Subject: self-driving floor scrubber for our lease fleet

We lease cleaning machines to clinics, shops and small warehouses. Many of them can no longer staff the evening round. We need an autonomous floor scrubber: a battery robot that wets, scrubs and dries hard floors by itself. We expect to take 1,500 a year.

It must pass doors and aisles: at most 750 mm wide running straight, 1,250 mm long and 750 mm high. Dry weight is 75 kg, because two people load it into a van. It carries 15 litres of water and takes it all back. It travels at 1.2 m/s, runs on 24 V with no more than 750 W, and lasts five hours on the light setting. It must withstand splashing to IPX4 and meet IEC 63327.

Our floors have 1:12 ramps, door sills of 10 mm, and spots 7 mm out of flat between left and right. At full speed on a wet floor it must stop before a stair. Staff will drag it away by hand with up to 300 N. It must not go over backward when they do, and they must be able to move it with a dead battery.

It takes the 20 inch disc brushes in our depots: 50.4 mm centre hole, three 10.3 mm drive holes on an 84 mm circle, steel-faced back. Our charging dock has two spring pins 262 mm above the floor, 65 and 115 mm left of the centre line. They reach 250 mm over anything low that trails behind, and deliver 15 A. Cleaners must change the brush and rinse the dirty tank without tools.

We can pay 6,500 euros a machine, with tooling written off over three years. You are a sheet-metal and plastics shop. Your moulding presses take nothing over 450 mm across, and you told us you have no welder to spare for this line.

# The design

**What the floor asks of the wheels**

I estimate 81 kg of machine and 15 kg of water, so 942 N on the floor. A 1:12 ramp pulls back with 942 × sin 4.76° = 78 N. The hard case is a stair on a wet floor, where friction is about 0.3 and only the driven wheels brake. The layout has to keep weight on them.

**A 20 inch brush on a short wheelbase**

The brush goes in front, so that it reaches up to walls, and the drying blade trails. With splayed bristles the brush sweeps about 524 mm. Its centre lies 435 mm ahead of the drive axle. At 188 mm beside the centre line, only about 127 mm of length is left between the bristles and the front of the drive tyres. A castor with an 80 mm wheel and 30 mm of trail sweeps a 140 mm circle and doesn't fit there. Omni wheels of 80 mm don't swivel, so they stand there, 202 mm ahead of the axle.

The short wheelbase dictates the rest. The 11.5 kg battery and the blower stand behind the axle. The centre of mass then lies, by estimate, 104 mm ahead of the axle and 269 mm high with the dirty tank full. The drive wheels carry 942 × 98/202 = 457 N.

Four wheels on a rigid frame would leave a drive wheel light on an uneven floor. Both front wheels therefore sit on one rocker with 1.25° each way: 376 mm × tan 1.25° = 8 mm. Sprung drive wheels would do the same with more parts.

**Wheels that drive, hold and let go**

A geared motor on each axle would reach inward under the pan, which lies only 35 mm above the axle's middle, and into the way of the water hoses. I use hub motors in 250 mm wheels. At 92 rpm they give 1.2 m/s. The ramp needs 78 × 0.125 / 2 = 4.9 N m each, against 10 N m rated.

Each hub holds a spring-applied 12 N m brake. The pair holds 24 / 0.125 = 192 N, enough for the ramp. A hold-to-run button opens both brakes from the battery. With a dead battery, three screws under each wheel cover come out and the wheel turns freely.

The axle is stainless steel, hollow for the cable. If the drive wheels alone carry everything, each sees 471 N at 48 mm, or 22.6 N m. On the flatted section of about 670 mm³ that is 34 MPa. The relief groove by the nut, about 440 mm³, would see 51 MPa if the whole moment reached it; preload and fatigue there are still to be calculated.

A hard pull on the handle tips the machine backward. Two 40 mm rollers, 230 mm behind the axle and 25 mm above the floor, catch it when the blade is fully raised.

**Brush deck**

Four 160 mm links keep the deck level, with 25 mm of lift and 15 mm for bristle wear. A vertical slide would need long, clean guides just above the spray. The actuator's pin runs in a slot, so the deck rests on its own weight of about 107 N. At friction 0.5 and a mean tuft radius of 0.21 m the brush takes about 11 N m. The gear motor gives 12 N m at 170 rpm. That friction is a guess, so the torque must be measured with your brushes before release, and a larger motor fitted if need be. Magnets hold the brush and pins drive it, so it changes by hand.

**Drying, also in a turn**

The blade assembly is an arc 668 mm wide, 72 mm beyond the brush's path on each side. A fixed one would leave a wet crescent in curves. This one swings 30° each way on a pin, centred by two springs. Two knobs release it. A second actuator of the same type raises it.

**Two tanks in one height**

Tanks side by side would move 15 kg across the machine during a round. I stack them on the centre line: clean water low, dirty water above. Both are rotomoulded HDPE with 6 mm walls. The dirty tank's mouth is 172 × 114 mm. The cover lifts off, and sieve and float come out through the mouth by hand.

**Stopping before the stair**

With the weight shift, the drive wheels brake at 0.3 × (0.485 − 1.33 k) = k, so k = 0.104 g. A stop from 1.2 m/s takes 1.44 / 2.04 + 0.12 = 0.83 m, with 0.1 s of delay. Two drop sensors look at the floor over 1 m ahead of the front wheels. A lidar on top, two cameras and a low depth camera steer the machine.

The bumper slides 15 mm against one spring. Only its front post guides it closely; the side posts stand in wide windows, so a corner bump swings it and doesn't jam it.

**Skin and frame for this shop**

The shells are over 500 mm wide, too large for the presses. Bought-in moulds of that size would also weigh on the price at 1,500 a year. They are vacuum formed in 3 mm PC-ABS on one-sided tools, with draft, and routed. Pieces under 450 mm with bosses or snaps are moulded, most of them with walls of 2.5 to 3 mm.

Without a welder, the frame is laser-cut, folded and screwed into clinch nuts. The pan that carries axles, links and rocker is 3 mm steel. Walls, shelves and bulkhead are 2 mm aluminium to save weight.

**Power, cables and hoses**

The bought battery holds 25.6 V × 50 Ah = 1,280 Wh. The dock refills it in 50 / 15 = 3.3 h. Drives, computer, sensors, pump, blower and actuators are bought too.

The cables to the front run along the right wall. Loops follow the deck and the blade's actuator. The suction hose passes the rear door in a grommet. The stop button drops the drives' contactor, which closes the brakes, and leaves the computer on.

**Building and servicing it**

Onto the pan go rocker, blade linkage, wheels and side walls. Shelves, bulkhead and tanks follow, then the brush deck, bumper and sensors. The battery slides in from behind, and the shells close the machine. Blade assembly, brush and wheel covers come last. For service, the suction hose is pulled off the blade assembly, and the drain hose and the strainer's bowl unscrew by hand. The rear door then comes off with four screws and the charging contacts' plug, and frees the way to the battery and its strap.

**Check against the brief**

- Width: met, 668 mm running straight. In a turn the blade's tip reaches 378 mm from the centre line.
- Length and height: met, about 1,105 and 682 mm.
- Dry weight 75 kg: missed. My estimate is 81 kg without cables. The steel pan and linkages weigh only about 14 kg by estimate, so tanks and skin must help to lose 6 kg plus the cables' weight, their strength to be worked out; until then the battery comes out before lifting.
- Water: 15 litres are met only at the drawn size. The clean tank has room for 15.5 litres, but the filler's seal ends 4 mm under the roof and traps about 0.3 litre of air, which leaves 15.2 litres. Walls 0.6 mm thicker would take about 0.23 litre and miss it, so the tank must grow by the moulder's tolerance. A tank 3 mm lower and 6 mm narrower would hold 3.50 × 2.48 × 1.80 − 3.44 × 2.48 × 1.77 = 0.52 litre less and miss it. This one has 3 mm left under the shelf and 5 mm to each wall. Taking it all back is to be tested.
- Speed: met, 92 / 60 × π × 0.25 = 1.2 m/s.
- 24 V: met by battery and drives. 750 W: not shown. Brush, blower, wheels and the rest are rated 250 + 200 + 2 × 10 × 9.6 + 124 = 766 W before the wheels' losses, so the controller must cap the total; to be tested with everything running.
- Five hours: to be tested. 1,280 Wh / 250 W = 5.1 h leaves almost no reserve, and at the lowest flow of 0.1 l/min the water lasts 2.5 h, so a refill is needed. The brush alone takes 11 × 17.8 = 196 W at 170 rpm, so the light setting slows both it and the 200 W blower; how far, the test must show.
- IPX4 and IEC 63327: to be tested.
- 1:12 ramp: torque and holding are met. At the foot of the ramp even the raised brush rubs: its front edge is 495 mm ahead of the front wheels, so the bristles bend by 495 / 12 − 25 = 16 mm. To clear it, the deck must lift 42 mm. That takes an actuator stroke of 42 + 15 = 57 mm, against 50 mm now, and more room under chin and pan. Nose-first downhill on a wet floor the tyres give only about 105 N against 78 N, so it backs down. To be tested wet. Backing down needs a second low depth camera, facing the rear; until then the way down is missed. Its place over the blade, its window and a socket for it are to be worked out, as all six on the computer are taken.
- 10 mm sill: missed. From a creep it needs 485 N × tan 41° = about 430 N; dry tyres give about 320 N. About 6 mm is the limit, and behind the wet brush, with 457 × 0.3 = 137 N, only about 1.5 mm. Front wheels of 100 mm would have to stand 10 mm closer to the axle, and would still need about 380 N. May the sills get ramp strips?
- 7 mm out of flat: met, 8 mm.
- Stair: met by calculation for the wheels, 0.83 m against over 1 m, though the brush then hangs over the edge; to be confirmed on wet floors. To keep the brush back too, the drop sensors must look over 0.83 + 0.50 = 1.33 m ahead, to be tested at so flat an angle.
- 300 N pull: met by calculation with the blade raised, even when empty with the brakes shut. Static balance on the rollers is 795 N × 0.30 m / 0.63 m = about 380 N, and at 75 kg still 736 N × 0.30 m / 0.63 m = 350 N. Rollers only 170 mm behind the axle would give 795 N × 0.23 m / 0.62 m = about 295 N. At 230 mm they stay about 20 mm clear of the swinging blade, and at the foot of a ramp 25 − 230 / 12 = 6 mm clear of the floor. With the blade down, its frame takes the load before the rollers touch the floor; the strength of frame and actuator is to be worked out, then tested.
- Moving it with a dead battery: met for the brakes, but it needs a tool. The pull with brush and blade down is to be measured against 300 N.
- Brush and dock: met. The hub has a 50 mm pilot and three 10 mm pins on an 84 mm circle. The contacts lie 262 mm high, 65 and 115 mm left; the blade trails them by 408 − 220 = 188 mm against 250 mm, and the charge diode takes 20 A.
- Brush change and tank rinsing without tools: met. The raised deck's edge clears the brush by 46 + 25 − 66 = 5 mm.
- Price: not costed. Release needs a priced parts list, with tooling spread over 4,500 machines. Formed shells, a screwed sheet frame and one actuator type serve it.

One more weak spot: the deck leads the bumper and has no sensing edge. The depth camera has to see low things first. The deck's front needs a pressure-sensitive edge that stops wheels and brush, with a safe speed near people to be worked out. The model below doesn't have the edge, the rear camera, the drop sensors' longer view, the higher deck lift, the larger clean tank or the lower weight yet; these and the sills hold up its release.

design.py (build123d, millimetres) builds the pieces and their assembly, and ends with product, the parts list, where each made piece names the folder of its shop programs. Its other words: bodies: what moves as one, the first standing still; joins: how the copies of a body hold; joints: a tree, each at 0 in the pose drawn; after: joints that move first; stops: copies that meet at the end of a range; loops: pins that close a linkage; rolls: how it runs on the floor; springs: their two ends; cables: drawn only; order: each copy with the way it comes from, and how far; show: about six seconds of the product at work; along: threaded on before the wire is fixed; yearly: how many are made in a year; spec: the ratings, loads, sizes and flows of such a product; turn: leaves its place by turning; drives: what moves each axis; tools: tool points with their payload. Part 1 of 6:

FILE: design.py
"""Autonomous floor scrubber: front toward -y, left side toward +x, origin on the floor under the drive axle."""

import math
from bisect import bisect
from functools import cache
from itertools import accumulate

from build123d import *


# ================================================================ sizes
# Outlines are lists of corners (u, v, radius).

# ---- skin
WALL = 3  # every formed cover
DRAFT = math.tan(math.radians(3))  # returns of the side panels
MOULD_WALL, TAPER, RIB_TAPER = 2.5, math.tan(math.radians(1)), math.tan(math.radians(0.6))  # moulded pieces: their wall, and the draft of walls and of ribs
LID_PLAY = 0.4  # under the trimmed edges of lid and top panel
THINNED = 0.08  # what a deep shell's wall loses on its flanks
BOND = 0.1  # glue line
TOP_TILT, TOP_Z, SHOULDER_H = 3.2, 634, 27  # the top rises toward the rear
TOP = Location((0, 0, TOP_Z), (TOP_TILT, 0, 0))
# Plan sections of the hull: height, tilt, nose, the nose curve's depth, half width and fullness, crease, half width of the side, tail, rear corner radius.
HULL = [
    (30, 0, -634, 240, 260, 2.2, -458, 264, 213, 62),
    (157, 0, -627, 236, 259, 2.2, -454, 264, 213, 62),
    (275, 0, -610, 232, 254, 2.3, -446, 259, 213, 62),
    (400, 0.6, -583, 232, 243, 2.5, -436, 247, 210, 64),
    (490, 1.6, -563, 240, 232, 2.65, -416, 235, 205, 69),
    (558, 2.6, -548, 260, 221, 2.8, -368, 222, 199, 74),
    (TOP_Z - SHOULDER_H, TOP_TILT, -536, 295, 211, 2.95, -275, 211, 193, 78),
]
SHOULDER = [(0, 0), (5.5, 8), (11.5, 16), (16, 21.6), (20.3, 25.4), (25, SHOULDER_H)]  # inset and rise above the last section
SEAM_Y, SEAM_GAP, SEAM_STRIP_BACK = -48, 1, WALL + 3.4  # between the front and the rear covers; the back of the strip that laps the seam, under the skin
BAND_Z = (157, 268)
BAND_END, BAND_CORNER = [(-443, BAND_Z[0]), (-396, BAND_Z[1])], 12  # the band's slanted ends
BAND_OUTLINE = [(-700, BAND_Z[0]), (*BAND_END[0], BAND_CORNER), BAND_END[1], (-700, BAND_Z[1])]
BAND_BEVEL, BAND_FACET = (5, 1.5), (36, 24, 3)  # height and depth of the bevel along its top; length, height and depth of the facets at its upper corners
BAND_END_X = (251.5, 249)  # its ends are drawn in, low and high, so that they pass under the inserts however it swings
BUMP, BUMP_TURN, BAND_SLIP, BAND_ROOM_X = 15, 2.4, 22, 254.5  # the bumper's stroke and its swing each way; the room under the inserts into which the band's ends slide
SHELL_Z = BAND_Z[1] + 2
BELT = [(-420, BAND_Z[1], 0), (-379, BAND_Z[1], 60), (-108, 322, 60), (-58, 360, 60), (135, 398, 60), (176, 440, 30), (260, 440, 0)]  # top line of the side panels
LID_PLAN = [(0, -507, 330), (145, -473, 98), (178, -310, 520), (178, 149, 62), (0, 160, 1200)]  # left half, in the top's plane
WELL_DEPTH, WELL_GAP, LEDGE, LEDGE_END = 8, 1.2, 26, 140  # the lid lies in a well, on a ledge
WELL = [(-9, -WELL_DEPTH), (-0.2, -WELL_DEPTH), (1.1, -7.2), (1.9, -5.7), (2.9, -3.6), (4.4, -1.8), (6.4, -0.6), (11, 0.6)]  # the well's wall: beyond the lid's outline, and height
LID_CROWN = [(0, -WELL_DEPTH), (0.5, -3.5), (2.5, -0.8), (7, 1), (16, 3.2), (32, 5.2), (54, 6)]  # inset and height of the dome
LID_TOP, LID_SEAM = LID_CROWN[-1][1], -140
GROOVE_W, GROOVE_DEEP = 1.5, 0.8  # the shells' seam runs on across the top panel
PANEL_X, PANEL_PROUD, PANEL_EDGE = 237, 5, 3.6  # plane of the side panels' rims, their step beyond the white shell, their edge radius
BELT_BEVEL, ARCH_SEAM = (11, 3.5), (230, 114, 186)  # height and depth of the bevel along the dark panels' top; height and ends of the seam behind the wheel
ARCH_Y, ARCH_Z, ARCH_R, FLARE_W, FLARE_X = 3, 133, 136, 20, 275
SKIRT_Z, ARCH_PANEL_Z = 49, 149
INSERT_LOW = [(-98, 316), (-174, 219, 50), (-262, 199, 50), (-328, BAND_Z[0], 60)]  # line between insert and skirt
SKIRT_FRONT = [(-400, 156, 6.5), (-400, 142, 6.5), (-338, 142, 28), (-301, 20, 6)]
DOOR_Y, DOOR_W = 216, 471.5  # flat rear face
VISOR = [(0, 487, 0), (141, 489, 34), (163, 563, 16), (0, 563, 0)]  # left half, seen from the front
CAMERA_AT, CAMERA_TOE, CAMERA_D = (101, -538, 527), 15, 40
BAR_Z, BAR_L, BAR_H = 545, 110, 7
SLOT_Z, SLOT_W, SLOT_H, SLOT_R, SLOT_LIP = 315, 110, 36, 10, 2
SLOT_THROAT, SLOT_LEAN, SLOT_BACK, SLOT_PANE = -594, 11, -580, (0, 319, 97, 26, 7)  # where the slot's funnel starts, leaning like the nose; where it ends, and the dark window there
GRIP_Y, GRIP_W, GRIP_L, GRIP_R, GRIP_DEEP = -413, 112, 54, 13, 32
HANDLE_Y, HANDLE_W, HANDLE_L, HANDLE_R, HANDLE_BAR = 117.5, 204, 39, 10, (128, 151)
HANDLE_ARCH, HANDLE_NOTCH = [(0, 13), (55, 12.5), (88, 10.5), (106, 7.6)], (14, 5, 3.5)  # the bar's top from the middle outward; half width, set-back and drop of its middle section
TURRET_Y, TURRET_Z, CAP_D, CAP_H, TURRET_D, TURRET_WELL, COLLAR_D = -38, 682, 146, 17, 128, 140, 176
POD_W, POD_H, POD_Z, POD_Y = 378, 104, 538, 248
POD_FLANK = [(160, 1.2), (205, -0.6), (225, -4), (239, -10), (POD_Y, -17)]
CHIN, CHIN_Z = [(0, -617, 260), (130, -587, 110), (197, -524, 50), (197, -408, 0)], (135, 156.5)
CHIN_SCREWS = [(25, -588), (150, -535), (178, -425)]

# ---- drive wheels
EDGE = -0.5  # in a turned profile, a negative rounding is a chamfer
SLIDE, SEAT, TIGHT, GRIP = 0.01, 0.007, 0.005, 0.01  # on the radius: off a shaft that slides in, off a g6 journal, onto a journal that turns, off the seat of a ring that turns
WHEEL_D, AXLE_Z, TYRE_Z, SIPES = 250, 125, (18, 78), 36
RIM_D, RIM_Z, RIM_BORE, PLATE_D, PLATE_T, PLATE_PCD, PLATE_SCREWS = 204, (16, 76), 174, 196, 6, 186, 6
INNER_Z, OUTER_Z = 16, 62  # side plates
AXLE_BORE, AXLE_FLATS, AXLE_END, AXLE_STUB, AXLE_RELIEF = 12, 17, 65, 24, (-11, -8.5)  # the plain pilot fills pan and torque arm
TORQUE_ARM_T, TORQUE_ARM_L, END_PLAY = 6, 50, 0.3  # the wheel floats by END_PLAY between the axle's shoulders
INNER_BEARING_Z, OUTER_BEARING_Z, SEAL_Z, CARRIER_Z, CABLE_Z = 10, 53, 2, (31, 49), 26.5
STATOR_D, STATOR_BORE, STACK_Z, AIR_GAP = 160, 120, (33, 49), 0.6
BRAKE_D, BRAKE_PCD, BRAKE_Z, BRAKE_DISC_Z, BRAKE_PIN_PCD = 108, 96, (35, 60), (51, 55), 64
O_RING_R, O_RING_CORD, O_GROOVE = 88.75, 1.5, (2, 1.15)  # O-ring 176 x 1.5; its groove's width and depth
ENCODER_R, ENCODER_SCREWS, BRAKE_LEAD = 38, [(-38, 9), (-38, -9)], (-12, -26)
COVER_D, CENTRE_CAP_D, SNAP_Z = 202, 60, (69, 71)

# ---- frame
STEEL_T, ALU_T = 3, 2
PAN_Z, PAN_X, PAN_TOP = 160, 200, 163
PAN = [(0, -605, 260), (136, -577, 110), (208, -500, 60), (229, -420, 30), (229, -124, 5), (194, -124, 5), (194, 125, 5), (214, 125, 5), (214, 205, 8), (0, 205, 0)]
PAN_FLANGE = [(-90, 157), (105, 157), (105, 138, 10), (246, 62, 20), (246, 31, 14), (210, 31, 20), (70, 76, 40), (-90, 76, 14)]
TIP_ROLLER_AT = (230, 45)  # 25 above the floor: they catch the machine when it is pulled over backward
TAP_FLANGE, TAP_Z, TAP_X = (40, 160), 132, 62  # the pan's rear flange carries the clean water's tap and strainer
PAN_WINDOW = [(0, -497), (72, -497, 8), (72, -375, 8), (30, -375, 8), (30, -268, 8), (0, -268)]
PAN_LIGHTENING, PAN_CABLE_AT = [(88, -180), (88, -70), (66, 108)], (-157, 61)
OMNI_AT, OMNI_D, OMNI_W, OMNI_ROW, OMNI_ROLLERS, OMNI_HUB = (188, -202), 80, 30, 7.5, (7, 14, 19), 32  # omni wheels need no room to swivel, so they stand close behind the deck; their rollers' count, diameter and length
WHEEL_GUARD, WHEEL_GUARD_T, WHEEL_GUARD_SCREWS = (-285, -213, 26, 62, 4), 20, [(-252, 44), (-227, 44)]  # the low block under each skirt, which keeps toes and flexes from the wheel
ROCKER_Y, ROCKER_Z, ROCKER_HALF, ROCKER_END, ROCKER_TIP, ROCK = -190, 144, 43, 200, 11.2, 1.25  # both stand on one rocker, so that all four wheels bear; ROCK: degrees to its stops
BRACKET_X, BRACKET_T, BRACKET_BOLTS, ROCKER_SCREWS = 213, 5, [(186, 0), (136, 0)], [(204, -205), (204, -175)]  # BRACKET_X: the inner face of a front wheel's bracket
WALL_X, WALL_FRONT, WALL_REAR = 186, -400, 209  # inner face and ends of the side walls
WALL_FEET = [(WALL_FRONT, -350), (-215, -165), (140, 190)]
WALL_SCREWS = [(204, -375), (204, 165)]
WALL_TOPS = [(-335, -195), (-112, 130)]
WALL_WINDOWS = [(-180, 110, 200, 305), (-300, -110, 525, 570), (72, 160, 420, 530)]
SHELL_SCREWS = [(164, y) for y in (-305, -215, -85, -20, 95)]
DOOR_SCREWS = [(171, 205), (171, 285)]
LINER_T, LINER_LOW, LINER_POSTS = 4, 136, [(-375, 215), (-300, 245), (60, 335), (172, 184)]
TANK_SHELF_Z, TANK_SHELF_Y, TANK_SHELF_SCREWS = 358, (-363, 9), [(-300, 373), (-40, 373)]
REAR_SHELF_Z, REAR_SHELF_Y, REAR_SHELF_SCREWS = 388, (19, 204), [(40, 403), (180, 403)]
BRIDGE_Z, BRIDGE_Y, BRIDGE_SCREWS = 602, (-108, 130), [(-70, 588), (100, 588)]
BULKHEAD_Y, BULKHEAD_FEET, BULKHEAD_SCREWS, BULKHEAD_TOPS, LIDAR_LEAD_AT = 15, [(171, 31)], [(31, 326), (31, 545)], [(140, 31)], (-60, 575)  # its front face; its screws in pan, walls and bridge
BUFFER_H, SHELL_STAY = 15, (-385, 292)  # a rubber stop on each wall steadies the front shell's lower edge
BUMPER_POSTS, BUMPER_PLATE_T, BUMPER_WINDOW = [(0, -578), (173, -475), (-173, -475)], 3, 22  # the side posts stand in windows that wide
CARRIER_X, CARRIER_END, GUSSETS, GUSSET_TOP = (157, 189), -465, (50, 125), 240  # the carrier's arms, and the ribs that back the band
BUMPER_SPRING_Z, BUMPER_SPRING_D, BUMPER_SPRING_WIRE, BUMPER_SPRING_L = 193, 14.5, 1.2, 43
MAST_Y, MAST_X, MAST_FEET, MAST_POSTS, MAST_WINDOW = -519, 46, [(16, -506)], [(30, 382)], (0, 342, 72, 52, 10)  # MAST_Y: its front face
BUMP_SWITCH_AT, SWITCH_T, SWITCH_HOLES, SWITCH_SLOT = (40, -542), 10.3, [(-11.1, 5.15), (11.1, -5.15)], 4  # V3 microswitch; the slots set it
LEVER_Y, FINGER_X, DROP_SENSORS = 10.3, 75, [(211, -268), (172, 192)]  # ahead of the omni wheels, midway between bristles, wheel guard and bracket; and behind the drive wheels
SADDLE_SCREWS, SADDLE_Z, SADDLE_X = [(-110, 425), (-320, 425)], (375, 413), 228

# ---- brush deck; its own origin lies on the floor under the spindle
DECK_Y, DECK_LIFT = -435, (-15, 25)
DECK_PROFILE = [(255, 46), (252.7, 88, 7), (236.5, 88, 2), (235.7, 102, 7), (0, 102)]
DECK_TOP, DECK_STEP, DECK_PLATE_D, DECK_PLATE_T = 102, 88, 454, 5
DECK_PLATE_Z = DECK_TOP - WALL - DECK_PLATE_T
DECK_WINDOW = [(0, -58), (70, -58, 10), (70, 58, 10), (38, 70, 10), (38, 178, 10), (0, 178)]
DECK_SCREWS = [(0, -188), (185, 95), (-185, 95)]
BRUSH_R, BRUSH_Z, STEM_Z, STEM_D, TUFT_D = 247, (46, 66), 26, 8, 15  # a 20 inch disc brush
BRUSH_RING, WATER_HOLES = (58, 78), (24, 10, 161)  # the rubber ring in its centre; count, size and radius of the holes for the water
TUFT_RINGS, TUFT_LEAN = [(245, 88), (215, 44), (185, 36), (112, 22)], 19  # radius and count, and how far the outer ring leans out
NOZZLE_Y, NOZZLE_D, NOZZLE_Z, NOZZLE_TIP, NOZZLE_STEM = -148, 34, 111, 70, 10
STOP_AT, STOP_TURN, STOP_L, STOP_H, STOP_SCREWS, STOP_BLOCK_X = (85, -139), 18, 85, 20, [(-30, 17), (0, 17)], 30
GUARD_PIN, GUARD_ROLLER_D, GUARD_ROLLER_Z = (240, 111), 48, (97, 131)  # radius and bearing of the pin on which a guard's nose turns
GUARD_ARC, GUARD_W, GUARD_LEG_Y = [(249, -47), (254, 1)], 52, -68  # the guard's middle line runs on from the pin through these
GUARD_BAND, GUARD_BAND_Z = [(226, -80, 5), (283, -80, 9), (295, -32, 110), (283, 38, 36), (226, 38, 5)], (45, 66)
GUARD_SCREW_R, GUARD_SCREW_ANGLES, BAND_SCREW_R, BAND_SCREW_ANGLES, GUARD_PLATE_T = 241, (100.5, 90), 260, (99.5, 91), 2
GUARD_SEAT, GUARD_TOWER_Z = (237, 269, 87.5, 103), 112  # radii and bearings of the band's seat on the deck's step
GUARD_TUFT_R, GUARD_TUFTS, GUARD_TUFT_Z = 272, [86 + 3.5 * k for k in range(6)], 3  # they reach the floor as the brush gives under the deck's weight
HOUSING_D, HOUSING_TOP, HOUSING_PCD, HOUSING_PILOT, SPINDLE_BEARING_Z = 100, 140, 84, 56, 104
SPINDLE_Z, SPINDLE_KEYS, GEARMOTOR_TOP = (68, 170), (81, 156), 310
HUB_D, HUB_PCD, HUB_Z, HUB_PILOT = 110, 84, (72, 90), 50
LINK_L, LINK_Z, CHEEK_X, LINK_T, LINK_R, PLAY = 160, (195, 275), 66, 8, 13, 0.25
TOWER_Y, TOWER_TOP, TOWER_SCREWS = -259, 352, [(84, -314), (84, -292)]
LUG_REACH, DECK_LUG_REACH, LUG_HALF, LUG_HOLES = 26, 40, 26, [(16, -18), (16, 18)]
DECK_RAM_Y, DECK_RAM_Z = TOWER_Y - STEEL_T - LUG_REACH, (DECK_TOP - WALL + DECK_LUG_REACH, 324)
RAM_FORK, RAM_SLOT, FLOAT = 15.8, 3.6, 15  # deck and squeegee ride on their own weight: the rods' pins run on in slots
PIN_HOLE, EYE_D = 6.4, 8.2  # for a pivot's screw, and for a shoulder screw's shoulder
SLEEVE_D, SLEEVE_FLANGE, BUSH_SEAT, BUSH_L = 12, 2, 14, 9  # a pivot is a flanged sleeve that an M6 screw clamps to the sheet
SLEEVES = {"Short": (BUSH_L + 2 * PLAY, 25, 18), "Medium": (16, 30, 18), "Long": (30, 45, 18), "Wide": (16, 25, 34)}  # its length, its screw's, and its flange's diameter
BUSH_FACE = 1 + PLAY  # from the sheet to the piece that carries the bush

# ---- squeegee; the beam's own origin is the centre of its arc. Its pieces are drawn level, LIFT_DROP above the place where they work
BEAM_R, BEAM_APEX, BEAM_W, BEAM_TOP, BEAM_END = 485, 385, 42, 60, 33.4  # BEAM_END and the like: degrees from the middle
BLADE_T, STRAP_T, BLADE_Z, STRAP_Z, TONGUE, CHANNEL, TONGUE_Z, CHANNEL_Z = 3, 2, (10, 43), (22.5, 42.5), 16, 11, 26, 50
FRONT_BLADE_Z, FRONT_STRAP_Z, NOTCH_H, STRAP_EDGE = (11.5, 43), (17.5, 42.5), 5, 0.6  # the front blade only skims the floor; the rear one folds over on it
FRONT_BLADE_END, FRONT_STRAP_END, REAR_BLADE_END, STRAP_SCREWS, STRAP_SCREW_Z = 34.6, 35.2, 41.5, (-32.4, -10.8, 10.8, 32.4), 35
NOTCHES, NOTCH_W = range(-12, 13, 2), 1  # behind the brush and between the wheels
REAR_STRAP_END = REAR_BLADE_END - 0.6
KNOB_ANGLE, GUIDE_ANGLE, KNOB_D = 22.5, 14, 53
ROLLER_ANGLE, ROLLER_R, ROLLER_D, ROLLER_Z, CAP_LOW, CAP_SCREW_Z = 37, 482.5, 53, (55, 87), 16, 28
PORT_D, PORT_X, CUFF_SCREW_X, CUFF_TOP = 20, 11, 34, 120
BLADE_PRESS, LIFT_TILT, LIFT_RISE = 2, 2, (0, 5.5)  # how far the blades fold over at work; degrees above that place, as it stands and in all
LIFT_DROP = BLADE_Z[0] + BLADE_PRESS
LIFT_HINGE, LIFT_Z = (-50, 92), 72
SQUEEGEE_RAM_AT, SQUEEGEE_RAM_Z = (-158, 150), (176, REAR_SHELF_Z - LUG_REACH)
SWING_Y, SWING, STOP_R, SPRING_X, SPRING_Z = 100, 30, 62, 140, 86
ARM_X, SUPPORT_D, SUPPORT_W, SUPPORT_SET = 28, 40, 15.6, 6  # slots set the wheels as the blades wear
SUPPORT_AT = (298, LIFT_DROP + SUPPORT_D / 2)
BOSS_PCD, BOSS_TOP, PIN_PCD, ARM_NOSE, CLAMP_T = 52, 105, 32, 24, 6  # the arm's channel runs ARM_NOSE past the pivot

# ---- water and air
TANK_WALL, TANK_R = 6, 16
CLEAN_TANK = (-181, 181, -252, 8, PAN_TOP, 355)
DIRTY_TANK, DIRTY_NOTCH = (-178, 178, -358, 8, TANK_SHELF_Z + ALU_T, 560), (86, -165)  # filler, overflow and the tray's sump lie in the notch
NECK, NECK_Z, LAND = (-144, 66, -336, -184, 40), 582, 19  # the mouth lies LAND inside the neck: it takes a hand and a rinsing hose
TANK_RIB_X, TANK_RIB_Y, TANK_RIB_R, TANK_RIB_DEEP = -30, -56, 22, 10
FILLER_AT, FILLER_D, FILLER_TOP = (128, -207), 40, 584
FLOAT_AT, DUCT_Z, GROMMET = (56, -112), 579, 4
INLET_AT, INLET_RISER_Y, HOSE_D, ELBOW = (-30, 517), -232, 32, (17, 22)  # ELBOW: from its middle to the tube's end, and its sockets' depth
OUTLETS, WATER_AT = [(110, -70), (66, -70)], (121, 195)  # in the clean tank's floor, for strainer and tap; the line through pump and valve
FEED_HOLE, FEED_WALL_HOLE = (166, 60), (-300, WATER_AT[1])  # the feed tube's way through pan and left wall
SPOUT_AT, SPOUT_D, SPOUT_BORE, SPOUT_L = (157, 380), 38, 26, 32  # level with the recovery tank's floor
TRAY, TRAY_Z, TRAY_SCREWS = [(0, -500, 300), (135, -478, 70), (181, -330, 200), (181, -141, 12)], (DIRTY_TANK[5] + 1, 574), [(25, -482)]
SUMP, SUMP_Z, OVERFLOW_AT, COLLAR_GAP, TRAY_SEAL = (91, 168, -312, -170, 16), 537, (131, -276), 5.5, 8  # the tray's collar squeezes the seal round the neck by a third
PAD, PAD_SQUEEZE = (30, 8), 1  # the foam pads that hold tanks and battery
LEVEL_AT, PORT_HOLE = [(-120, 196), (-130, 513)], 24  # on the fronts of both tanks
BLOWER_AT, BLOWER_D, BLOWER_PCD, BLOWER_H = (100, 108), 130, 100, 125
DOOR_HOSE_Z, DOOR_HOSE_HOLE, EXHAUST_Z, EXHAUST_D = 412, 42, 419, 26
DOOR_DRAIN, DRAIN_HOSE_L, DRAIN_HOSE_OUT, HOSE_CLIP_X, UNION_END = (SPOUT_AT[0], 340), 290, 37, -80, 16  # the drain's union stands on the left wall, and only passes through the door

# ---- electrics
BATTERY = (-130, 130, 22, 192, PAN_TOP, 373)
CRADLE_AT, STRAP_W, STRAP_AT, POWER_HOLE = (144, 95), 30, (148, 216), (-108, 184)
BOARD_AT, BOARD_SIZE, BOARD_HOLES, BOARD_RISE, BOARD_T = (-100, 92), (130, 96), (120, 86), 8, 1.6
SIDE_PLUG_X, REAR_PLUG, SENSOR_PLUG, SENSE_PLUG, LIGHT_PLUG_X = -50, (45, 32), (23.5, -38), (52, -28), -50  # on their boards
HOOD, HOOD_SCREWS = (140, 108, 50), [(-100, 26), (-100, 158)]
LIGHT_BOARD, LIGHT_HOLE_X, LIGHT_Y = (136, 16), 63, -530
CAMERA_THROAT = 28
CAMERA_BACK, CAMERA_FLANGE, CAMERA_SEAT, CAMERA_BAR_SCREWS = 31, 18, 10.5, [(28, CAMERA_AT[2])]  # depths behind the skin
CLIFF_AT, CLIFF_TOE, SENSOR_NOSE = (13, -2), 14, 22
DEPTH_AT, DEPTH_DIP, DEPTH_SIZE, DEPTH_PITCH = (0, -574.5, 324), 25, (50, 12, 20), 30  # high in the slot and close to the window, it sees down over the lower lip
HOLDER_KNEE, HOLDER_WING, HOLDER_SCREWS = 26, 25, [(14, 286)]
# Bought units on two screws: middle of the mounting face, size, pitch of the screws.
WHEEL_DRIVE, BRUSH_DRIVE = ((-10, 470), (150, 90, 31), 138), ((-220, 470), (118, 75, 31), 106)
COMPUTER, CONTACTOR, FUSE = ((0, 450), (170, 100, 45), 158), ((-56, 186), (70, 32, 58), 58), ((-153, 188), (56, 30, 34), 46)
BRANCH_FUSES, CHARGE_DIODE = ((53, 187), (70, 30, 30), 58), ((150, 186), (56, 36, 20), 46)
PUMP, VALVE, STRAINER = ((WATER_AT[0], -392), (74, 70, 52), 62), ((WATER_AT[0], -488), (56, 28, 62), 44), ((122, TAP_Z), (64, 26, 40), 54)
LIDAR_Z, LIDAR_D, LIDAR_PCD, SCAN_Z, TURRET_PCD = 626, 76, 88, 658, 98
RELEASE_X, STOP_BUTTON_X, KEY_X, SPEAKER_X, CHARGER_X, SCREEN = -130, -85, 72, 103, 135, (96, 54)  # on the pod
CONTACTS = [(115, 262), (65, 262)]  # plus and minus lie beside the suction hose and above the squeegee
HINGE_Y, HINGE_Z, HINGE_X, LID_OPEN = LID_SEAM - 20, LID_TOP - 12, (-98, 98), 100  # in the top's plane; open, the lid leans past upright
HINGE_SCREWS, LUG_SCREWS, HINGE_LUG_L, LUG_FLANGE_Z = [(16, -98), (16, -40)], [(-15, -32), (-15, -110)], 120, -5.5  # the lug's are counted from the hinge
FRICTION_WASHER, DISC_GAP = (18, 6.4, 2), 0.78
HANDLE_SCREWS, HANDLE_FLOOR = [(x, 116) for x in (-84, -28, 28, 84)], 3

CLEAR = {3: 3.4, 4: 4.5, 5: 5.5, 6: 6.6}  # clearance holes
CLINCH = {3: (4.2, 6.3, 1.5), 4: (5.4, 7.9, 2), 5: (6.4, 8.7, 2), 6: (8.7, 11, 4)}  # a clinch nut's hole, body and height
WASHER = {4: (9, 4.3, 0.8), 5: (10, 5.3, 1), 6: (12, 6.4, 1.6), 20: (37, 21, 3)}  # ISO 7089
PILOT, BOSS_PILOT, BOSS_D = 2.3, 3.4, 7.5  # for 2.9 and for 4.2 tapping screws

# ---- crimp ring terminal M5
LUG_HOLE = 5.3  # hole in the ring
LUG_B = 9.5  # ring's outer diameter
LUG_T = 0.8  # ring thickness
LUG_F = 7.3  # from the stud's axis to the sleeve
LUG_H = 10.5  # sleeve length
LUG_BARREL = 4.0  # barrel's outer diameter; its bore is BARREL - 2 T
LUG_BARRELL = 4.8  # barrel length
LUG_SLEEVE = 4.9  # sleeve diameter before crimping


# ---------------------------------------------------------------- drawing helpers
ADD, CUT, KEEP = Mode.ADD, Mode.SUBTRACT, Mode.INTERSECT
X, Y, Z = Vector(1, 0, 0), Vector(0, 1, 0), Vector(0, 0, 1)


def across(axis, at):
    """Sketch plane square to an axis: "x" has (y, z), "y" has (x, z), "z" has (x, y)."""
    return {"x": Plane.YZ.offset(at), "y": Plane.XZ.offset(-at), "z": Plane.XY.offset(at)}[axis]


def grown(corners, by, closed=True):
    """Corners (u, v, radius) of an outline moved outward, or of an open line moved to its left."""
    points, moved = [Vector(c[0], c[1]) for c in corners], []
    hand = -1 if closed and sum(a.cross(b).Z for a, b in zip(points, points[1:] + points[:1])) > 0 else 1
    for k, (point, corner) in enumerate(zip(points, corners)):
        before, after = (point - points[k - 1]).normalized(), (points[(k + 1) % len(points)] - point).normalized()
        if not closed:
            before, after = (after, after) if k == 0 else (before, before) if k == len(points) - 1 else (before, after)
        shift = Z.cross(before + after) * (hand * by / (1 + before.dot(after)))
        radius = corner[2] if len(corner) > 2 else 0
        moved.append((point.X + shift.X, point.Y + shift.Y, radius and max(radius - hand * by * math.copysign(1, before.cross(after).Z), 0.5)))
    return moved


def outline(corners, plane=Plane.XY, grow=0, closed=True):
    """A wire through corners (u, v, radius), rounded where a radius is given."""
    corners = grown(corners, grow, closed)
    points, turns, edges = [Vector(c[0], c[1]) for c in corners], [], []
    for k, (point, (_, _, radius)) in enumerate(zip(points, corners)):
        back, on = (points[k - 1] - point).normalized(), (points[(k + 1) % len(points)] - point).normalized()
        half = math.radians(back.get_angle(on)) / 2
        reach = radius / math.tan(half)
        turns.append([point + back * reach, point + (back + on).normalized() * (radius / math.sin(half) - radius), point + on * reach] if reach > 1e-6 else [point])
    for turn, following in zip(turns, turns[1:] + turns[:1] * closed + [None] * (not closed)):
        if len(turn) == 3:
            edges.append(Edge.make_three_point_arc(*turn))
        if following and (following[0] - turn[-1]).length > 1e-5:
            edges.append(Edge.make_line(turn[-1], following[0]))
    return Wire(edges).moved(plane.location)


def both_sides(half):
    """A symmetric outline from the corners of its +u half."""
    return list(half) + [(-c[0], *c[1:]) for c in reversed(half) if c[0]]


def oblong(u0, u1, v0, v1, r=0):
    return [(u0, v0, r), (u1, v0, r), (u1, v1, r), (u0, v1, r)]


def centred(u, v, width, height, r=0):
    return oblong(u - width / 2, u + width / 2, v - height / 2, v + height / 2, r)


def prism(corners, axis, start, end, mode=ADD, grow=0):
    """Extrudes an outline along an axis."""
    extrude(Face(outline(corners, across(axis, start), grow)), amount=end - start, dir={"x": X, "y": Y, "z": Z}[axis], mode=mode)


def block(x0, x1, y0, y1, z0, z1, r=0, mode=ADD):
    prism(oblong(x0, x1, y0, y1, r), "z", z0, z1, mode)


def tapered(corners, axis, stations, ruled=True):
    """A solid through copies of an outline, each (place along the axis, growth)."""
    return Solid.make_loft([outline(corners, across(axis, at), grow) for at, grow in stations], ruled)


def rounds(d, axis, start, end, spots=((0, 0),), mode=ADD):
    """Round bosses or holes along an axis."""
    way = {"x": X, "y": Y, "z": Z}[axis] * math.copysign(1, end - start)
    add([Solid.make_cylinder(d / 2, abs(end - start), Plane(across(axis, start).from_local_coords(tuple(s[:2])), z_dir=way)) for s in spots], mode=mode)


def holes(d, axis, start, end, spots=((0, 0),)):
    rounds(d, axis, start, end, spots, CUT)


def drafted(corners, axis, start, end, mode=ADD, grow=0, slope=TAPER):
    """A prism that narrows from start to end, so that it leaves its mould."""
    add(tapered(corners, axis, sorted([(start, grow), (end, grow - slope * abs(end - start))])), mode=mode)


def pegs(d, axis, start, end, spots=((0, 0),), mode=ADD):
    """The same for round ones, of diameter d at their end."""
    way, length = {"x": X, "y": Y, "z": Z}[axis] * math.copysign(1, end - start), abs(end - start)
    add([Solid.make_cone(d / 2 + RIB_TAPER * length, d / 2, length, Plane(across(axis, start).from_local_coords(tuple(s[:2])), z_dir=way)) for s in spots], mode=mode)


def pilots(axis, mouth, end, spots, d=BOSS_PILOT):
    """Cored holes with draft, of diameter d half way down."""
    pegs(d - RIB_TAPER * abs(end - mouth), axis, mouth, end, spots, CUT)


def bosses(axis, root, tip, spots, d=BOSS_D, pilot=BOSS_PILOT):
    """For tapping screws, cored down to the wall that they stand on."""
    pegs(d, axis, root, tip, spots)
    pilots(axis, tip, root, spots, pilot)


def revolved(profile):
    return Solid.revolve(Face(outline(profile, Plane.XZ)), 360, Axis.Z)


def chamfered(profile):
    """The corners of a profile, each chamfer as two."""
    corners = []
    for before, corner, after in zip(profile[-1:] + profile, profile, profile[1:] + profile[:1]):
        point, size = Vector(corner[:2]), -corner[2] if len(corner) > 2 else 0
        corners += [tuple(point + (Vector(other[:2]) - point).normalized() * size)[:2] for other in (before, after)] if size > 0 else [corner]
    return corners


def turned(profile, at=(0, 0), mode=ADD):
    """Revolves corners (radius, z, rounding) about an upright axis."""
    revolve(Face(outline(chamfered(profile), Plane.XZ)).moved(Pos(*at)), Axis((*at, 0), Z), mode=mode)


def sector(profile, start, end, mode=ADD):
    """The same between two angles, counted from +y toward +x."""
    revolve(Face(outline(profile, Plane.XZ)).rotate(Axis.Z, 90 - end), Axis.Z, end - start, mode=mode)


def polar(r, angle):
    return r * math.sin(math.radians(angle)), r * math.cos(math.radians(angle))


def on_arc(inner, outer, *angles):
    """The corners of a short piece of a ring."""
    return [polar(inner, a) for a in angles] + [polar(outer, a) for a in angles[::-1]]


def bores(d, places, depth, mode=CUT):
    """Holes that go down from places, against their z."""
    add([Solid.make_cylinder(d / 2, depth, Plane(place * Pos(0, 0, -depth))) for place in places], mode=mode)


def hexagon(flats, z0, z1, mode=ADD):
    prism(ring_of(6, flats / math.cos(math.pi / 6)), "z", z0, z1, mode)


def ring_of(count, d, start=0):
    return [(d / 2 * math.cos(a), d / 2 * math.sin(a)) for a in (math.radians(start + 360 * k / count) for k in range(count))]


def mirrored(spots):
    """Each spot, and its image across x = 0."""
    return [(side * s[0], *s[1:]) for s in spots for side in (1, -1)]


def grid(u, v, du, dv):
    return [(u + i * du / 2, v + j * dv / 2) for i in (-1, 1) for j in (-1, 1)]


def other_hand(part):
    with BuildPart() as twin:
        add(part.mirror(Plane.YZ))
    return twin.part


def strip(path, t, axis, start, end):
    """Bent sheet of one profile: its middle line, with an inside radius of one thickness at each corner."""
    line = [(*p, 1.5 * t * (0 < k < len(path) - 1)) for k, p in enumerate(path)]
    prism(grown(line, t / 2, closed=False) + grown(line, -t / 2, closed=False)[::-1], axis, start, end)


def fold(start, end, out, up, t, reach=0):
    """A square bend along a sheet's edge, given on the face that it folds toward, and a plain flange that ends reach above that face."""
    start, end = Vector(start), Vector(end)
    corners = [(0, -t), (2 * t, -t, 2 * t), (2 * t, max(reach, t)), (t, max(reach, t)), (t, 0, t), (0, 0)]
    extrude(Face(outline(corners, Plane(start, x_dir=out, z_dir=out.cross(up)))), amount=(end - start).length, dir=end - start)


def seat(point, way=Z, x=None):
    """The place of a part whose own z points along way."""
    return Plane(Vector(point), x_dir=x, z_dir=way).location


def seats(axis, at, spots, side=1):
    """Such places on a face square to an axis, looking to its plus or minus side."""
    return [seat(across(axis, at).from_local_coords(tuple(s[:2])), {"x": X, "y": Y, "z": Z}[axis] * side) for s in spots]


def inside(frames, places):
    return [frame * place for frame in frames for place in places]


def spot(frame, *point):
    return (frame * Pos(*point)).position


def pair(centre, pitch):
    return [(centre[0] - pitch / 2, centre[1]), (centre[0] + pitch / 2, centre[1])]


def shifted(spots, by):
    return [(s[0] + by[0], s[1] + by[1]) for s in spots]


def slot(axis, start, end, centre, width, travel):
    """Cuts a round-ended slot that runs along the plane's second direction."""
    prism(centred(*centre, width, width + travel, width / 2), axis, start, end, CUT)


def sleeve(outer, bore, z0, z1):
    """A plain ring, as a piece."""
    with BuildPart() as ring:
        turned(oblong(bore / 2, outer / 2, z0, z1))
    return ring.part


# ================================================================ the skin
def hull_section(row, inset, lift=0):
    """One plan section: the nose curve, two flat sides that meet it in a soft crease, and the tail."""
    z, tilt, nose, depth, wide, full, crease, half, tail, tail_r = row
    centre, depth, wide = nose + depth, depth - inset, wide - inset
    last = math.acos(((centre - crease) / depth) ** (full / 2))
    fine = [Vector(wide * math.sin(a) ** (2 / full), centre - depth * math.cos(a) ** (2 / full)) for a in (last * k / 400 for k in range(401))]
    run = [0, *accumulate((b - a).length for a, b in zip(fine, fine[1:]))]
    spots = [(bisect(run, s := run[-1] * k / 7) - 1, s) for k in range(1, 7)]
    front = [fine[0], *(fine[i] + (fine[i + 1] - fine[i]) * ((s - run[i]) / (run[i + 1] - run[i])) for i, s in spots), fine[-1]]
    side, corner, radius = half - inset, Vector(half - tail_r, tail - tail_r), tail_r - inset
    place = lambda p, hand: Vector(hand * p.X, p.Y, z + lift + p.Y * math.tan(math.radians(tilt)))
    edges = [Edge.make_spline([place(p, -1) for p in front[:0:-1]] + [place(p, 1) for p in front], parameters=list(range(15)))]
    for hand in (1, -1):
        edges.append(Edge.make_bezier(*(place(p, hand) for p in (front[-1], Vector(side, crease + 130), Vector(side, -100), corner + X * radius))))
        edges.append(Edge.make_bezier(*(place(corner + Vector(u, v) * radius, hand) for u, v in ((1, 0), (1, 0.55), (0.55, 1), (0, 1)))))
    edges.append(Edge.make_line(*(place(corner + Y * radius, hand) for hand in (1, -1))))
    return Wire(edges)


@cache
def flanks(inset=0):
    """The body up to the shoulder's crease, moved in by inset."""
    return Solid.make_loft([hull_section(row, inset) for row in HULL])


@cache
def hull(inset=0):
    """The body with its shoulder and the well for the lid; with inset, the room inside a wall of that thickness."""
    slopes = [math.radians(13), *(math.atan2(b[0] - a[0], b[1] - a[1]) for a, b in zip(SHOULDER, SHOULDER[1:])), math.pi / 2]
    rings = []
    for (step, rise), low, high in zip(SHOULDER, slopes, slopes[1:]):
        mitre, lean = inset * (1.05 if rise else 1) / math.cos((high - low) / 2), (high + low) / 2
        rings.append(hull_section(HULL[-1], step + mitre * math.cos(lean), rise - mitre * math.sin(lean)))
    body = Solid.make_loft([hull_section(row, inset * (1 - THINNED)) for row in HULL[:-1]] + rings[:1]) + Solid.make_loft(rings)
    well = grown(WELL, -inset, closed=False)[:4] + grown(WELL, -inset * 1.06, closed=False)[4:]
    return body - tapered(both_sides(LID_PLAN), "z", [(z, grow) for grow, z, _ in well[1:]]).moved(TOP)


def shell_edge():
    """The white shells' lower edge, seen from the side."""
    return grown(BELT, SHELL_Z - BELT[0][1], closed=False)


def lid_opening():
    """Inner edge of the ledge, with a bay on each side into which the lid's tail swings."""
    edge, bay = LID_PLAN[2][0] - LEDGE, LID_PLAN[2][0] + WELL_GAP + 1.2
    half = grown(both_sides(LID_PLAN), -LEDGE)[: len(LID_PLAN)]
    return both_sides([*half[:3], (edge, HINGE_Y - 16, 3), (bay, HINGE_Y - 16, 7), (bay, LID_SEAM + 7, 7), (edge, LID_SEAM + 7, 3), (edge, LEDGE_END, 40), (0, LEDGE_END, 0)])


def slot_window():
    return centred(0, SLOT_Z, SLOT_W, SLOT_H, SLOT_R)


def pod_window():
    return centred(0, POD_Z, POD_W - 82, POD_H - 40, 12)


@cache
def white_shell():
    with BuildPart() as shell:
        add(hull())
        add(hull(WALL), mode=CUT)
        prism([(-700, 0), (-700, SHELL_Z), *shell_edge()[1:], (BELT[-1][0], 0)], "x", -300, 300, CUT)
        prism(lid_opening(), "z", 570, 700, CUT)
        bores(6.5, inside([TOP], seats("z", 0, mirrored(SHELL_SCREWS))), 20)
    return shell.part


@cache
def make_front_shell():
    with BuildPart() as shell:
        add(white_shell())
        block(-300, 300, -700, SEAM_Y - SEAM_GAP / 2, 0, 700, mode=KEEP)
        prism(both_sides(VISOR), "y", -700, -460, CUT)
        prism(slot_window(), "y", -700, -560, CUT)
        fillet(min(shell.faces(), key=lambda f: f.bounding_box().min.Y - len(f.inner_wires()) * SLOT_H).inner_wires().sort_by(Axis.Z)[0].edges(), SLOT_LIP)
    return shell.part


@cache
def make_rear_shell():
    with BuildPart() as shell:
        add(white_shell())
        block(-300, 300, SEAM_Y + SEAM_GAP / 2, 300, 0, 700, mode=KEEP)
        prism(pod_window(), "y", 170, 300, CUT)
    return shell.part


@cache
def make_left_seam_strip():
    """Bonded inside the rear shell."""
    with BuildPart() as lap:
        block(WALL_X + 20, 300, SEAM_Y - 12, SEAM_Y + 12, 378, 595)
        add(hull(WALL + BOND), mode=KEEP)
        add(hull(SEAM_STRIP_BACK), mode=CUT)
    return lap.part


def make_right_seam_strip():
    return other_hand(make_left_seam_strip())


def make_ledge_seal():
    """A foam strip on the ledge, which the top panel squeezes by a third."""
    with BuildPart() as seal:
        prism(both_sides(LID_PLAN), "z", -WELL_DEPTH, 8 - WELL_DEPTH, grow=-4)
        prism(both_sides(LID_PLAN), "z", -WELL_DEPTH, 8 - WELL_DEPTH, CUT, grow=-9)
        block(-300, 300, -600, LID_SEAM + 10, -50, 50, mode=CUT)
        add(dome(WALL - 1), mode=KEEP)
    return seal.part


@cache
def on_flank(y, z, inset=0):
    """The point of the left flank at a place in the side view."""
    return max((hit for hit, _ in flanks(inset).find_intersection_points(Axis((0, y, z), X))), key=lambda hit: hit.X)


@cache
def band_solid(inset=0):
    """The hull at the band's height, with the bevel, the facets and the flats at its ends."""
    (high, deep), (length, drop, sunk), (low_end, top_end) = BAND_BEVEL, BAND_FACET, (Vector(end) for end in BAND_END)
    row = lambda z: [a + (b - a) * (z - HULL[1][0]) / (HULL[2][0] - HULL[1][0]) for a, b in zip(*HULL[1:3])]
    rings = [hull_section(row(BAND_Z[1] - high + rise), inset + deep * rise / high) for rise in (-12, 8 + high)]
    body = flanks(inset) & (Solid.make_loft(rings, True) + Solid.make_box(600, 1000, BAND_Z[1] - high - 12, Plane((-300, -700, 0))))
    corner, front, under = on_flank(*BAND_END[1]) - X * sunk, on_flank(top_end.X - length, top_end.Y), on_flank(*tuple(top_end + (low_end - top_end).normalized() * drop)[:2])
    facet = Plane(corner, z_dir=(front - corner).cross(under - corner))
    flat = Plane((BAND_END_X[0], 0, BAND_Z[0]), z_dir=(BAND_Z[1] - BAND_Z[0], 0, BAND_END_X[0] - BAND_END_X[1]))
    for cut in (facet.offset(-inset), flat.offset(-inset)):
        body = body.split(cut, Keep.BOTTOM).split(Plane(cut.origin - X * 2 * cut.origin.X, z_dir=cut.z_dir - X * 2 * cut.z_dir.X), Keep.BOTTOM)
    return body


@cache
def make_bumper_band():
    with BuildPart() as band:
        add(band_solid())
        add(band_solid(WALL), mode=CUT)
        prism(BAND_OUTLINE, "x", -300, 300, KEEP)
    return band.part


@cache
def belt_bevel(inset=0):
    """What the bevel takes off a dark panel, from the insert's tip to the tail."""
    (high, deep), line, sections = BELT_BEVEL, outline([(INSERT_LOW[0][0] - 40, INSERT_LOW[0][1] - 26, 0), *BELT[3:5], (BELT[5][0] + 4, BELT[5][1] + 4, 0)], closed=False), []
    for k in range(25):
        top, down = line.position_at(k / 24), line.tangent_at(k / 24).cross(Z)
        edge, foot = (on_flank(p.X, p.Y, -PANEL_PROUD) - X * (sunk + 1.05 * inset) for p, sunk in ((top, deep), (top + down * high, 0)))
        over, under = edge + (edge - foot) * 0.7, foot + (foot - edge) * 0.6
        sections.append(Wire.make_polygon([over, under, under + X * 15, over + X * 15]))
    return Solid.make_loft(sections)


def tray(corners, inset, bevelled=False):
    """A side panel as a solid: the flank inside an outline, with drafted returns and a rounded edge."""
    body = (flanks(inset - PANEL_PROUD) & tapered(corners, "x", [(PANEL_X - 22, 22 * DRAFT - inset), (PANEL_X + 34, -34 * DRAFT - inset)])).solid()
    body = (body - belt_bevel(inset)).solid() if bevelled else body
    skin = [f for f in body.faces() if f.geom_type == GeomType.BSPLINE and f.normal_at().X > 0.3]
    rim = [e for f in skin for e in f.edges() if sum(e.is_same(g) for h in skin for g in h.edges()) == 1 and e.bounding_box().max.X > PANEL_X + 2]
    return body if inset else body.fillet(PANEL_EDGE, rim)


def arch_line():
    return shifted_corners([(ARCH_R, -200, 0), (ARCH_R, ARCH_R, ARCH_R), (-ARCH_R, ARCH_R, ARCH_R), (-ARCH_R, -200, 0)], ARCH_Y, ARCH_Z)


def shifted_corners(corners, u, v):
    return [(c[0] + u, c[1] + v, c[2]) for c in corners]


@cache
def dark_side(inset=0):
    """Skirt and arch panel as one solid, with the flared wheel arch."""
    low = grown([(INSERT_LOW[0][0] + 14, INSERT_LOW[0][1] + 18), *INSERT_LOW[1:], (-500, BAND_Z[0])], 1, closed=False)
    corners = [(*low[0][:2], 20), (-66, 356, 25), (BELT[3][0] + 18, BELT[3][1] + 3.5, 60), *BELT[4:-1], (*BELT[-1][:2], 6), (BELT[-1][0], 20, 6), *SKIRT_FRONT[::-1], *low[3:0:-1]]
    flare = grown([(FLARE_X - 16, 2 * FLARE_W), (FLARE_X, 8), (FLARE_X, 0)], -inset, closed=False)
    mouth = grown([(FLARE_X + 0.6, 6.8), (FLARE_X - 0.8, 3.1), (FLARE_X - 2.6, 1.4), (FLARE_X - 5, 0.6), (PANEL_X - 30, -2.7)], -inset, closed=False)
    body = tray(corners, inset, True) + (tapered(arch_line(), "x", [p[:2] for p in flare[:2]]) & Solid.make_box(99, 900, 900, Plane((PANEL_X, -450, 35))))
    return body - tapered(arch_line(), "x", [p[:2] for p in mouth])

@cache
def side_cover():
    with BuildPart() as side:
        add(dark_side())
        add(dark_side(WALL), mode=CUT)
    return side.part


@cache
def make_left_skirt():
    with BuildPart() as skirt:
        add(side_cover())
        block(PANEL_X + BOND, 300, -500, SEAM_Y - SEAM_GAP / 2, SKIRT_Z, 500, mode=KEEP)
    return skirt.part


@cache
def make_left_arch_panel():
    with BuildPart() as panel:
        add(side_cover())
        block(PANEL_X + BOND, 300, SEAM_Y + SEAM_GAP / 2, 300, ARCH_PANEL_Z, 500, mode=KEEP)
        add(Solid.extrude(Face(outline(oblong(*ARCH_SEAM[1:], ARCH_SEAM[0] - GROOVE_W / 2, ARCH_SEAM[0] + GROOVE_W / 2), across("x", PANEL_X))), X * 50) - dark_side().moved(Pos(-GROOVE_DEEP, 0)), mode=CUT)
    return panel.part


@cache
def insert_solid(inset=0):
    return tray([(BAND_END[0][0] + 3, BAND_Z[0], 6), (BAND_END[1][0] + 3, BAND_Z[1], 6), (*BELT[1][:2], 60), (INSERT_LOW[0][0] + 6.5, INSERT_LOW[0][1] + 8.5, 9), *INSERT_LOW[1:]], inset)


def band_room():
    """Where the band's end comes to lie at a bump, seen from the side."""
    low, high = (Vector(*BAND_END[0]) + (Vector(*BAND_END[1]) - Vector(*BAND_END[0])) * share for share in (-0.1, 1.1))
    return [(low.X - 5, low.Y), (low.X + BAND_SLIP, low.Y), (high.X + BAND_SLIP, high.Y), (high.X - 5, high.Y)]


@cache
def make_left_insert():
    with BuildPart() as insert:
        add(insert_solid())
        add(insert_solid(WALL), mode=CUT)
        block(PANEL_X + BOND, 300, -500, 0, 0, 500, mode=KEEP)
        prism(band_room(), "x", PANEL_X, BAND_ROOM_X, CUT)
    return insert.part


def make_right_skirt():
    return other_hand(make_left_skirt())


def make_right_arch_panel():
    return other_hand(make_left_arch_panel())


def make_right_insert():
    return other_hand(make_left_insert())


def make_side_liner():
    """The flat back of a side: skirt, insert and arch panel are cemented to it.."""
    top = grown(BELT, -0.5, closed=False)
    with BuildPart() as liner:
        prism([(BAND_END[0][0] + 5, BAND_Z[0] + 1, 6), (BAND_END[1][0] + 4, top[0][1], 6), *top[1:4], (135, 397, 20), (160, 422, 5), (178, 422, 5), (204, ARCH_PANEL_Z + 1, 5), (-125, ARCH_PANEL_Z + 1, 0), (-125, LINER_LOW, 0),
               (-316, LINER_LOW, 10), (-327, BAND_Z[0] + 1, 10)], "z", 0, LINER_T)
        prism(arch_line(), "z", 0, LINER_T, CUT)
        holes(CLEAR[5], "z", 0, LINER_T, LINER_POSTS)
    return liner.part


@cache
def door_solid(inset=0):
    return flanks(inset - PANEL_PROUD) & Solid.make_box(600, 200, 700, Plane((-300, DOOR_Y - inset - 200, 0)))


DOOR_HOLES = [(DOOR_HOSE_HOLE, [(0, DOOR_HOSE_Z)]), (EXHAUST_D + 6, [(BLOWER_AT[0], EXHAUST_Z)]), (52, [DOOR_DRAIN]), (6.5, mirrored(DOOR_SCREWS)),
              (CLEAR[5], [*CONTACTS, (HOSE_CLIP_X, DOOR_DRAIN[1])])]


def make_rear_door():
    with BuildPart() as door:
        add(door_solid())
        add(door_solid(WALL), mode=CUT)
        block(-DOOR_W / 2, DOOR_W / 2, 150, 300, ARCH_PANEL_Z, BELT[-1][1], mode=KEEP)
        for d, spots in DOOR_HOLES:  # suction hose, exhaust, drain, screws, contacts and hose clip
            holes(d, "y", 190, 230, spots)
    return door.part


@cache
def dome(inset=0):
    """Lid and top panel as one solid, in the top's own frame."""
    line = grown([(-0.6, -WELL_DEPTH - 6), *LID_CROWN[1:], (99, LID_TOP)], -inset, closed=False)[:-1]
    return tapered(both_sides(LID_PLAN), "z", [(z, -u) for u, z, _ in line])


def grip_window():
    return centred(0, GRIP_Y, GRIP_W, GRIP_L, GRIP_R)


def handle_window():
    return centred(0, HANDLE_Y, HANDLE_W, HANDLE_L, HANDLE_R)


TURRET_ON_TOP = (TOP.inverse() * Pos(0, TURRET_Y, TOP_Z + LID_TOP)).position.Y
LID_EDGE = LID_PLAY - WELL_DEPTH
LID_SIDE = [(-600, LID_EDGE), (LID_SEAM - 1, LID_EDGE), (LID_SEAM - 1 - 20 * TAPER, LID_EDGE + 20), (-600, LID_EDGE + 20)]
TURRET_HOLE, GROOVE_END = TURRET_WELL + 7, LID_PLAN[2][0] - 3


def grip_solid(wall=0):
    """The finger pocket, with a wall of that thickness round it."""
    floor = LID_TOP - GRIP_DEEP + WALL
    lip = [(LID_TOP - 2.4, -3), (LID_TOP - 1.1, -2.5), (LID_TOP - 0.3, -1.5), (LID_TOP + 0.2, 0.8)] if not wall else [(LID_TOP - 2.4, wall - 3)]
    return tapered(grip_window(), "z", [(floor - wall, wall / 2 - 8), (floor + 2 - wall / 2, wall - 6), *lip])


@cache
def make_lid():
    """With its finger pocket, and bosses for the hinges' lugs."""
    with BuildPart() as lid:
        add(dome())
        add(dome(WALL), mode=CUT)
        prism(LID_SIDE, "x", -300, 300, KEEP)
        add(grip_solid(WALL))
        add(grip_solid(), mode=CUT)
        bosses("z", LID_TOP - WALL, HINGE_Z + LUG_FLANGE_Z, [s for x in HINGE_X for s in shifted(LUG_SCREWS, (x, HINGE_Y))])
    return lid.part


@cache
def make_top_panel():
    with BuildPart() as panel:
        add(dome())
        add(dome(WALL), mode=CUT)
        block(-300, 300, LID_SEAM + 1.5, 300, LID_EDGE, 50, mode=KEEP)
        prism(handle_window(), "z", -5, 20, CUT)
        holes(TURRET_HOLE, "z", -5, 20, [(0, TURRET_ON_TOP)])
        add(Solid.make_box(2 * GROOVE_END, GROOVE_W, 30, Plane((-GROOVE_END, SEAM_Y - GROOVE_W / 2, -5))) - dome(GROOVE_DEEP), mode=CUT)
    return panel.part


def handle_bar(inset=0):
    """The grip bar: an arch whose middle section lies lower and further back."""
    (front, rear), (half, back, drop), arch = HANDLE_BAR, HANDLE_NOTCH, sorted(both_sides(HANDLE_ARCH))
    section = lambda x, top, y=front: outline([(y - 75 * TAPER, -60), (y, top, 4.5), (rear - 1, top, 9), (rear + 3, -60)], across("x", x), -inset)
    with BuildPart() as bar:
        add(Solid.make_loft([section(x * (1 - inset / arch[-1][0]), top) for x, top in arch]))
        prism(both_sides([(half - 1.5, -60), (half + 0.5, 30)]), "y", front - 9, rear + 9, CUT, grow=inset)
        extrude(Face(section(-half - 5, HANDLE_ARCH[0][1] - drop, front + back)), 2 * half + 10, dir=X)
    return bar.part


def handle_pocket(wall=0):
    """The room for the fingers, down to a floor that lies flat on the bridge; a bay in its rear wall follows the bar's middle section."""
    side, front, rear, (half, back, _) = HANDLE_W / 2 - WALL, HANDLE_Y - HANDLE_L / 2 + WALL, HANDLE_BAR[0] + 0.5, HANDLE_NOTCH
    corners = both_sides([(side, front, HANDLE_R - WALL), (side, rear, 2.5), (half + 0.5, rear), (half + 0.5, rear + back)])
    return tapered(corners, "z", [(-60, wall - 80 * TAPER), (20, wall)]).split(Plane(TOP.inverse() * Pos(0, 0, BRIDGE_Z + HANDLE_FLOOR - wall)))


def make_handle():
    """Hand pocket in the top panel, with the hollow grip bar along its rear edge. It stands on the bridge, and holds the panel down."""
    with BuildPart() as handle:
        prism(handle_window(), "z", 0, LID_TOP + 1.3, grow=2.5)
        chamfer(handle.edges().group_by(Axis.Z)[-1], 0.6)
        add(handle_bar())
        add(dome(-BOND) + Solid.make_box(400, 200, 60, Plane((-200, 0, -70))), mode=CUT)
        drafted(handle_window(), "z", LID_TOP + 0.5, -60, grow=-0.3)
        add([handle_bar(WALL), handle_pocket()], mode=CUT)
        split(bisect_by=Plane(TOP.inverse() * Pos(0, 0, BRIDGE_Z)))
        bores(6, [Pos(spot(TOP.inverse(), *s, BRIDGE_Z + HANDLE_FLOOR + 1)) for s in HANDLE_SCREWS], HANDLE_FLOOR + 2)
    return handle.part


CAMERAS = [seat((side * CAMERA_AT[0], *CAMERA_AT[1:]), Vector(0, -1, 0).rotate(Axis.Z, side * CAMERA_TOE), X.rotate(Axis.Z, side * CAMERA_TOE)) for side in (1, -1)]
BAR_BACK = spot(CAMERAS[0], 0, 0, -CAMERA_BACK)
CAMERA_BAR_Y = MAST_Y - ALU_T
CAMERA_BAR_X = BAR_BACK.X - (BAR_BACK.Y - CAMERA_BAR_Y) / math.tan(math.radians(CAMERA_TOE))


def light_window():
    return centred(0, BAR_Z, BAR_L, BAR_H, BAR_H / 2)


def nose_piece(corners, grow, depth):
    """The nose inside an outline, from a depth under the skin on; it has draft toward the front."""
    return hull(depth) & tapered(corners, "y", [(-620, grow - 140 * RIB_TAPER), (-480, grow)])


def camera_funnels(wall=0):
    """The recesses round the lenses, with a wall of that thickness; they open wider than the cameras are toed out."""
    r, slope, throat = CAMERA_D / 2 - 1.5, math.tan(math.radians(CAMERA_TOE + 2)), -8
    back = [(0, throat - wall), (r + wall - 4.5 * slope, throat - wall)] if wall else [(0, throat), (CAMERA_THROAT / 2, throat), (r, -4.5)]
    return [revolved([*back, (r + wall + 16.5 * slope, 12), (0, 12)]).moved(at) for at in CAMERAS]


def make_visor():
    shape = both_sides(VISOR)
    with BuildPart() as visor:
        add(nose_piece(shape, 0, 0))
        add(nose_piece(shape, 7, WALL + BOND))  # flange, bonded behind the shell
        add([hull(WALL + 2.8), nose_piece(shape, -3, WALL)], mode=CUT)
        backs = camera_funnels(MOULD_WALL) + [Solid.make_cone(2.75, 2.75 + 30 * RIB_TAPER, 30, Plane((x, LIGHT_Y, BAR_Z), z_dir=-Y)) for x in (LIGHT_HOLE_X, -LIGHT_HOLE_X)]
        add([back & hull(1.5) for back in backs])
        add(camera_funnels(), mode=CUT)
        add([Solid.make_cone(CAMERA_THROAT / 2 + 1, CAMERA_THROAT / 2, 3, Plane(at * Pos(0, 0, -CAMERA_SEAT - 0.5))) for at in CAMERAS], mode=CUT)
        prism(light_window(), "y", -600, LIGHT_Y, CUT, grow=0.1)
        holes(PILOT, "y", LIGHT_Y, LIGHT_Y - 9.5, mirrored([(LIGHT_HOLE_X, BAR_Z)]))
    return visor.part


def make_light_guide():
    """An opal trough in front of the light board."""
    with BuildPart() as guide:
        drafted(light_window(), "y", LIGHT_Y - 8, -570, slope=RIB_TAPER, grow=0.05)
        add(flanks(-0.3), mode=KEEP)
        add(flanks(1.5) & tapered(light_window(), "y", [(-570, -2), (LIGHT_Y, -1.3)]), mode=CUT)
    return guide.part


def make_camera_bar():
    end = spot(CAMERAS[0], 17, 0, -CAMERA_BACK - ALU_T / 2)
    knee = (CAMERA_BAR_X - ALU_T / 2 * math.tan(math.radians(CAMERA_TOE / 2)), CAMERA_BAR_Y + ALU_T / 2)
    with BuildPart() as bar:
        strip([(-end.X, end.Y), (-knee[0], knee[1]), knee, (end.X, end.Y)], ALU_T, "z", CAMERA_AT[2] - 10, CAMERA_AT[2] + 10)
        holes(CLEAR[4], "y", CAMERA_BAR_Y, MAST_Y, mirrored(CAMERA_BAR_SCREWS))
        add([Solid.make_cylinder(d / 2, 6, Plane(at * Pos(x, 0, -CAMERA_BACK - 4))) for at in CAMERAS for x, d in ((-10, CLEAR[3]), (0, 7), (10, CLEAR[3]))], mode=CUT)
    return bar.part


def slot_funnel(wall=0):
    """The room in the low slot, with a wall of that thickness: a short throat, and a funnel that rises to the window."""
    throat = Plane(Pos(0, SLOT_THROAT, SLOT_Z) * Rot(90 - SLOT_LEAN, 0, 0))
    mouth = centred(0, 0, SLOT_W, SLOT_H / math.cos(math.radians(SLOT_LEAN)), SLOT_R)
    return Solid.make_loft([outline(slot_window(), across("y", -612), wall + 0.2), outline(mouth, throat, wall - 0.2), outline(centred(*SLOT_PANE), across("y", SLOT_BACK), 1.2 * wall)], True)


def make_sensor_funnel():
    """Bonded behind the shell, so that its joint lies inside the slot: a piece of its own."""
    with BuildPart() as funnel:
        add(nose_piece(slot_window(), 10, WALL + BOND))
        add(hull(WALL + 2.8), mode=CUT)
        add(slot_funnel(MOULD_WALL) & hull(WALL + 1.3))
        add(slot_funnel(), mode=CUT)
    return funnel.part
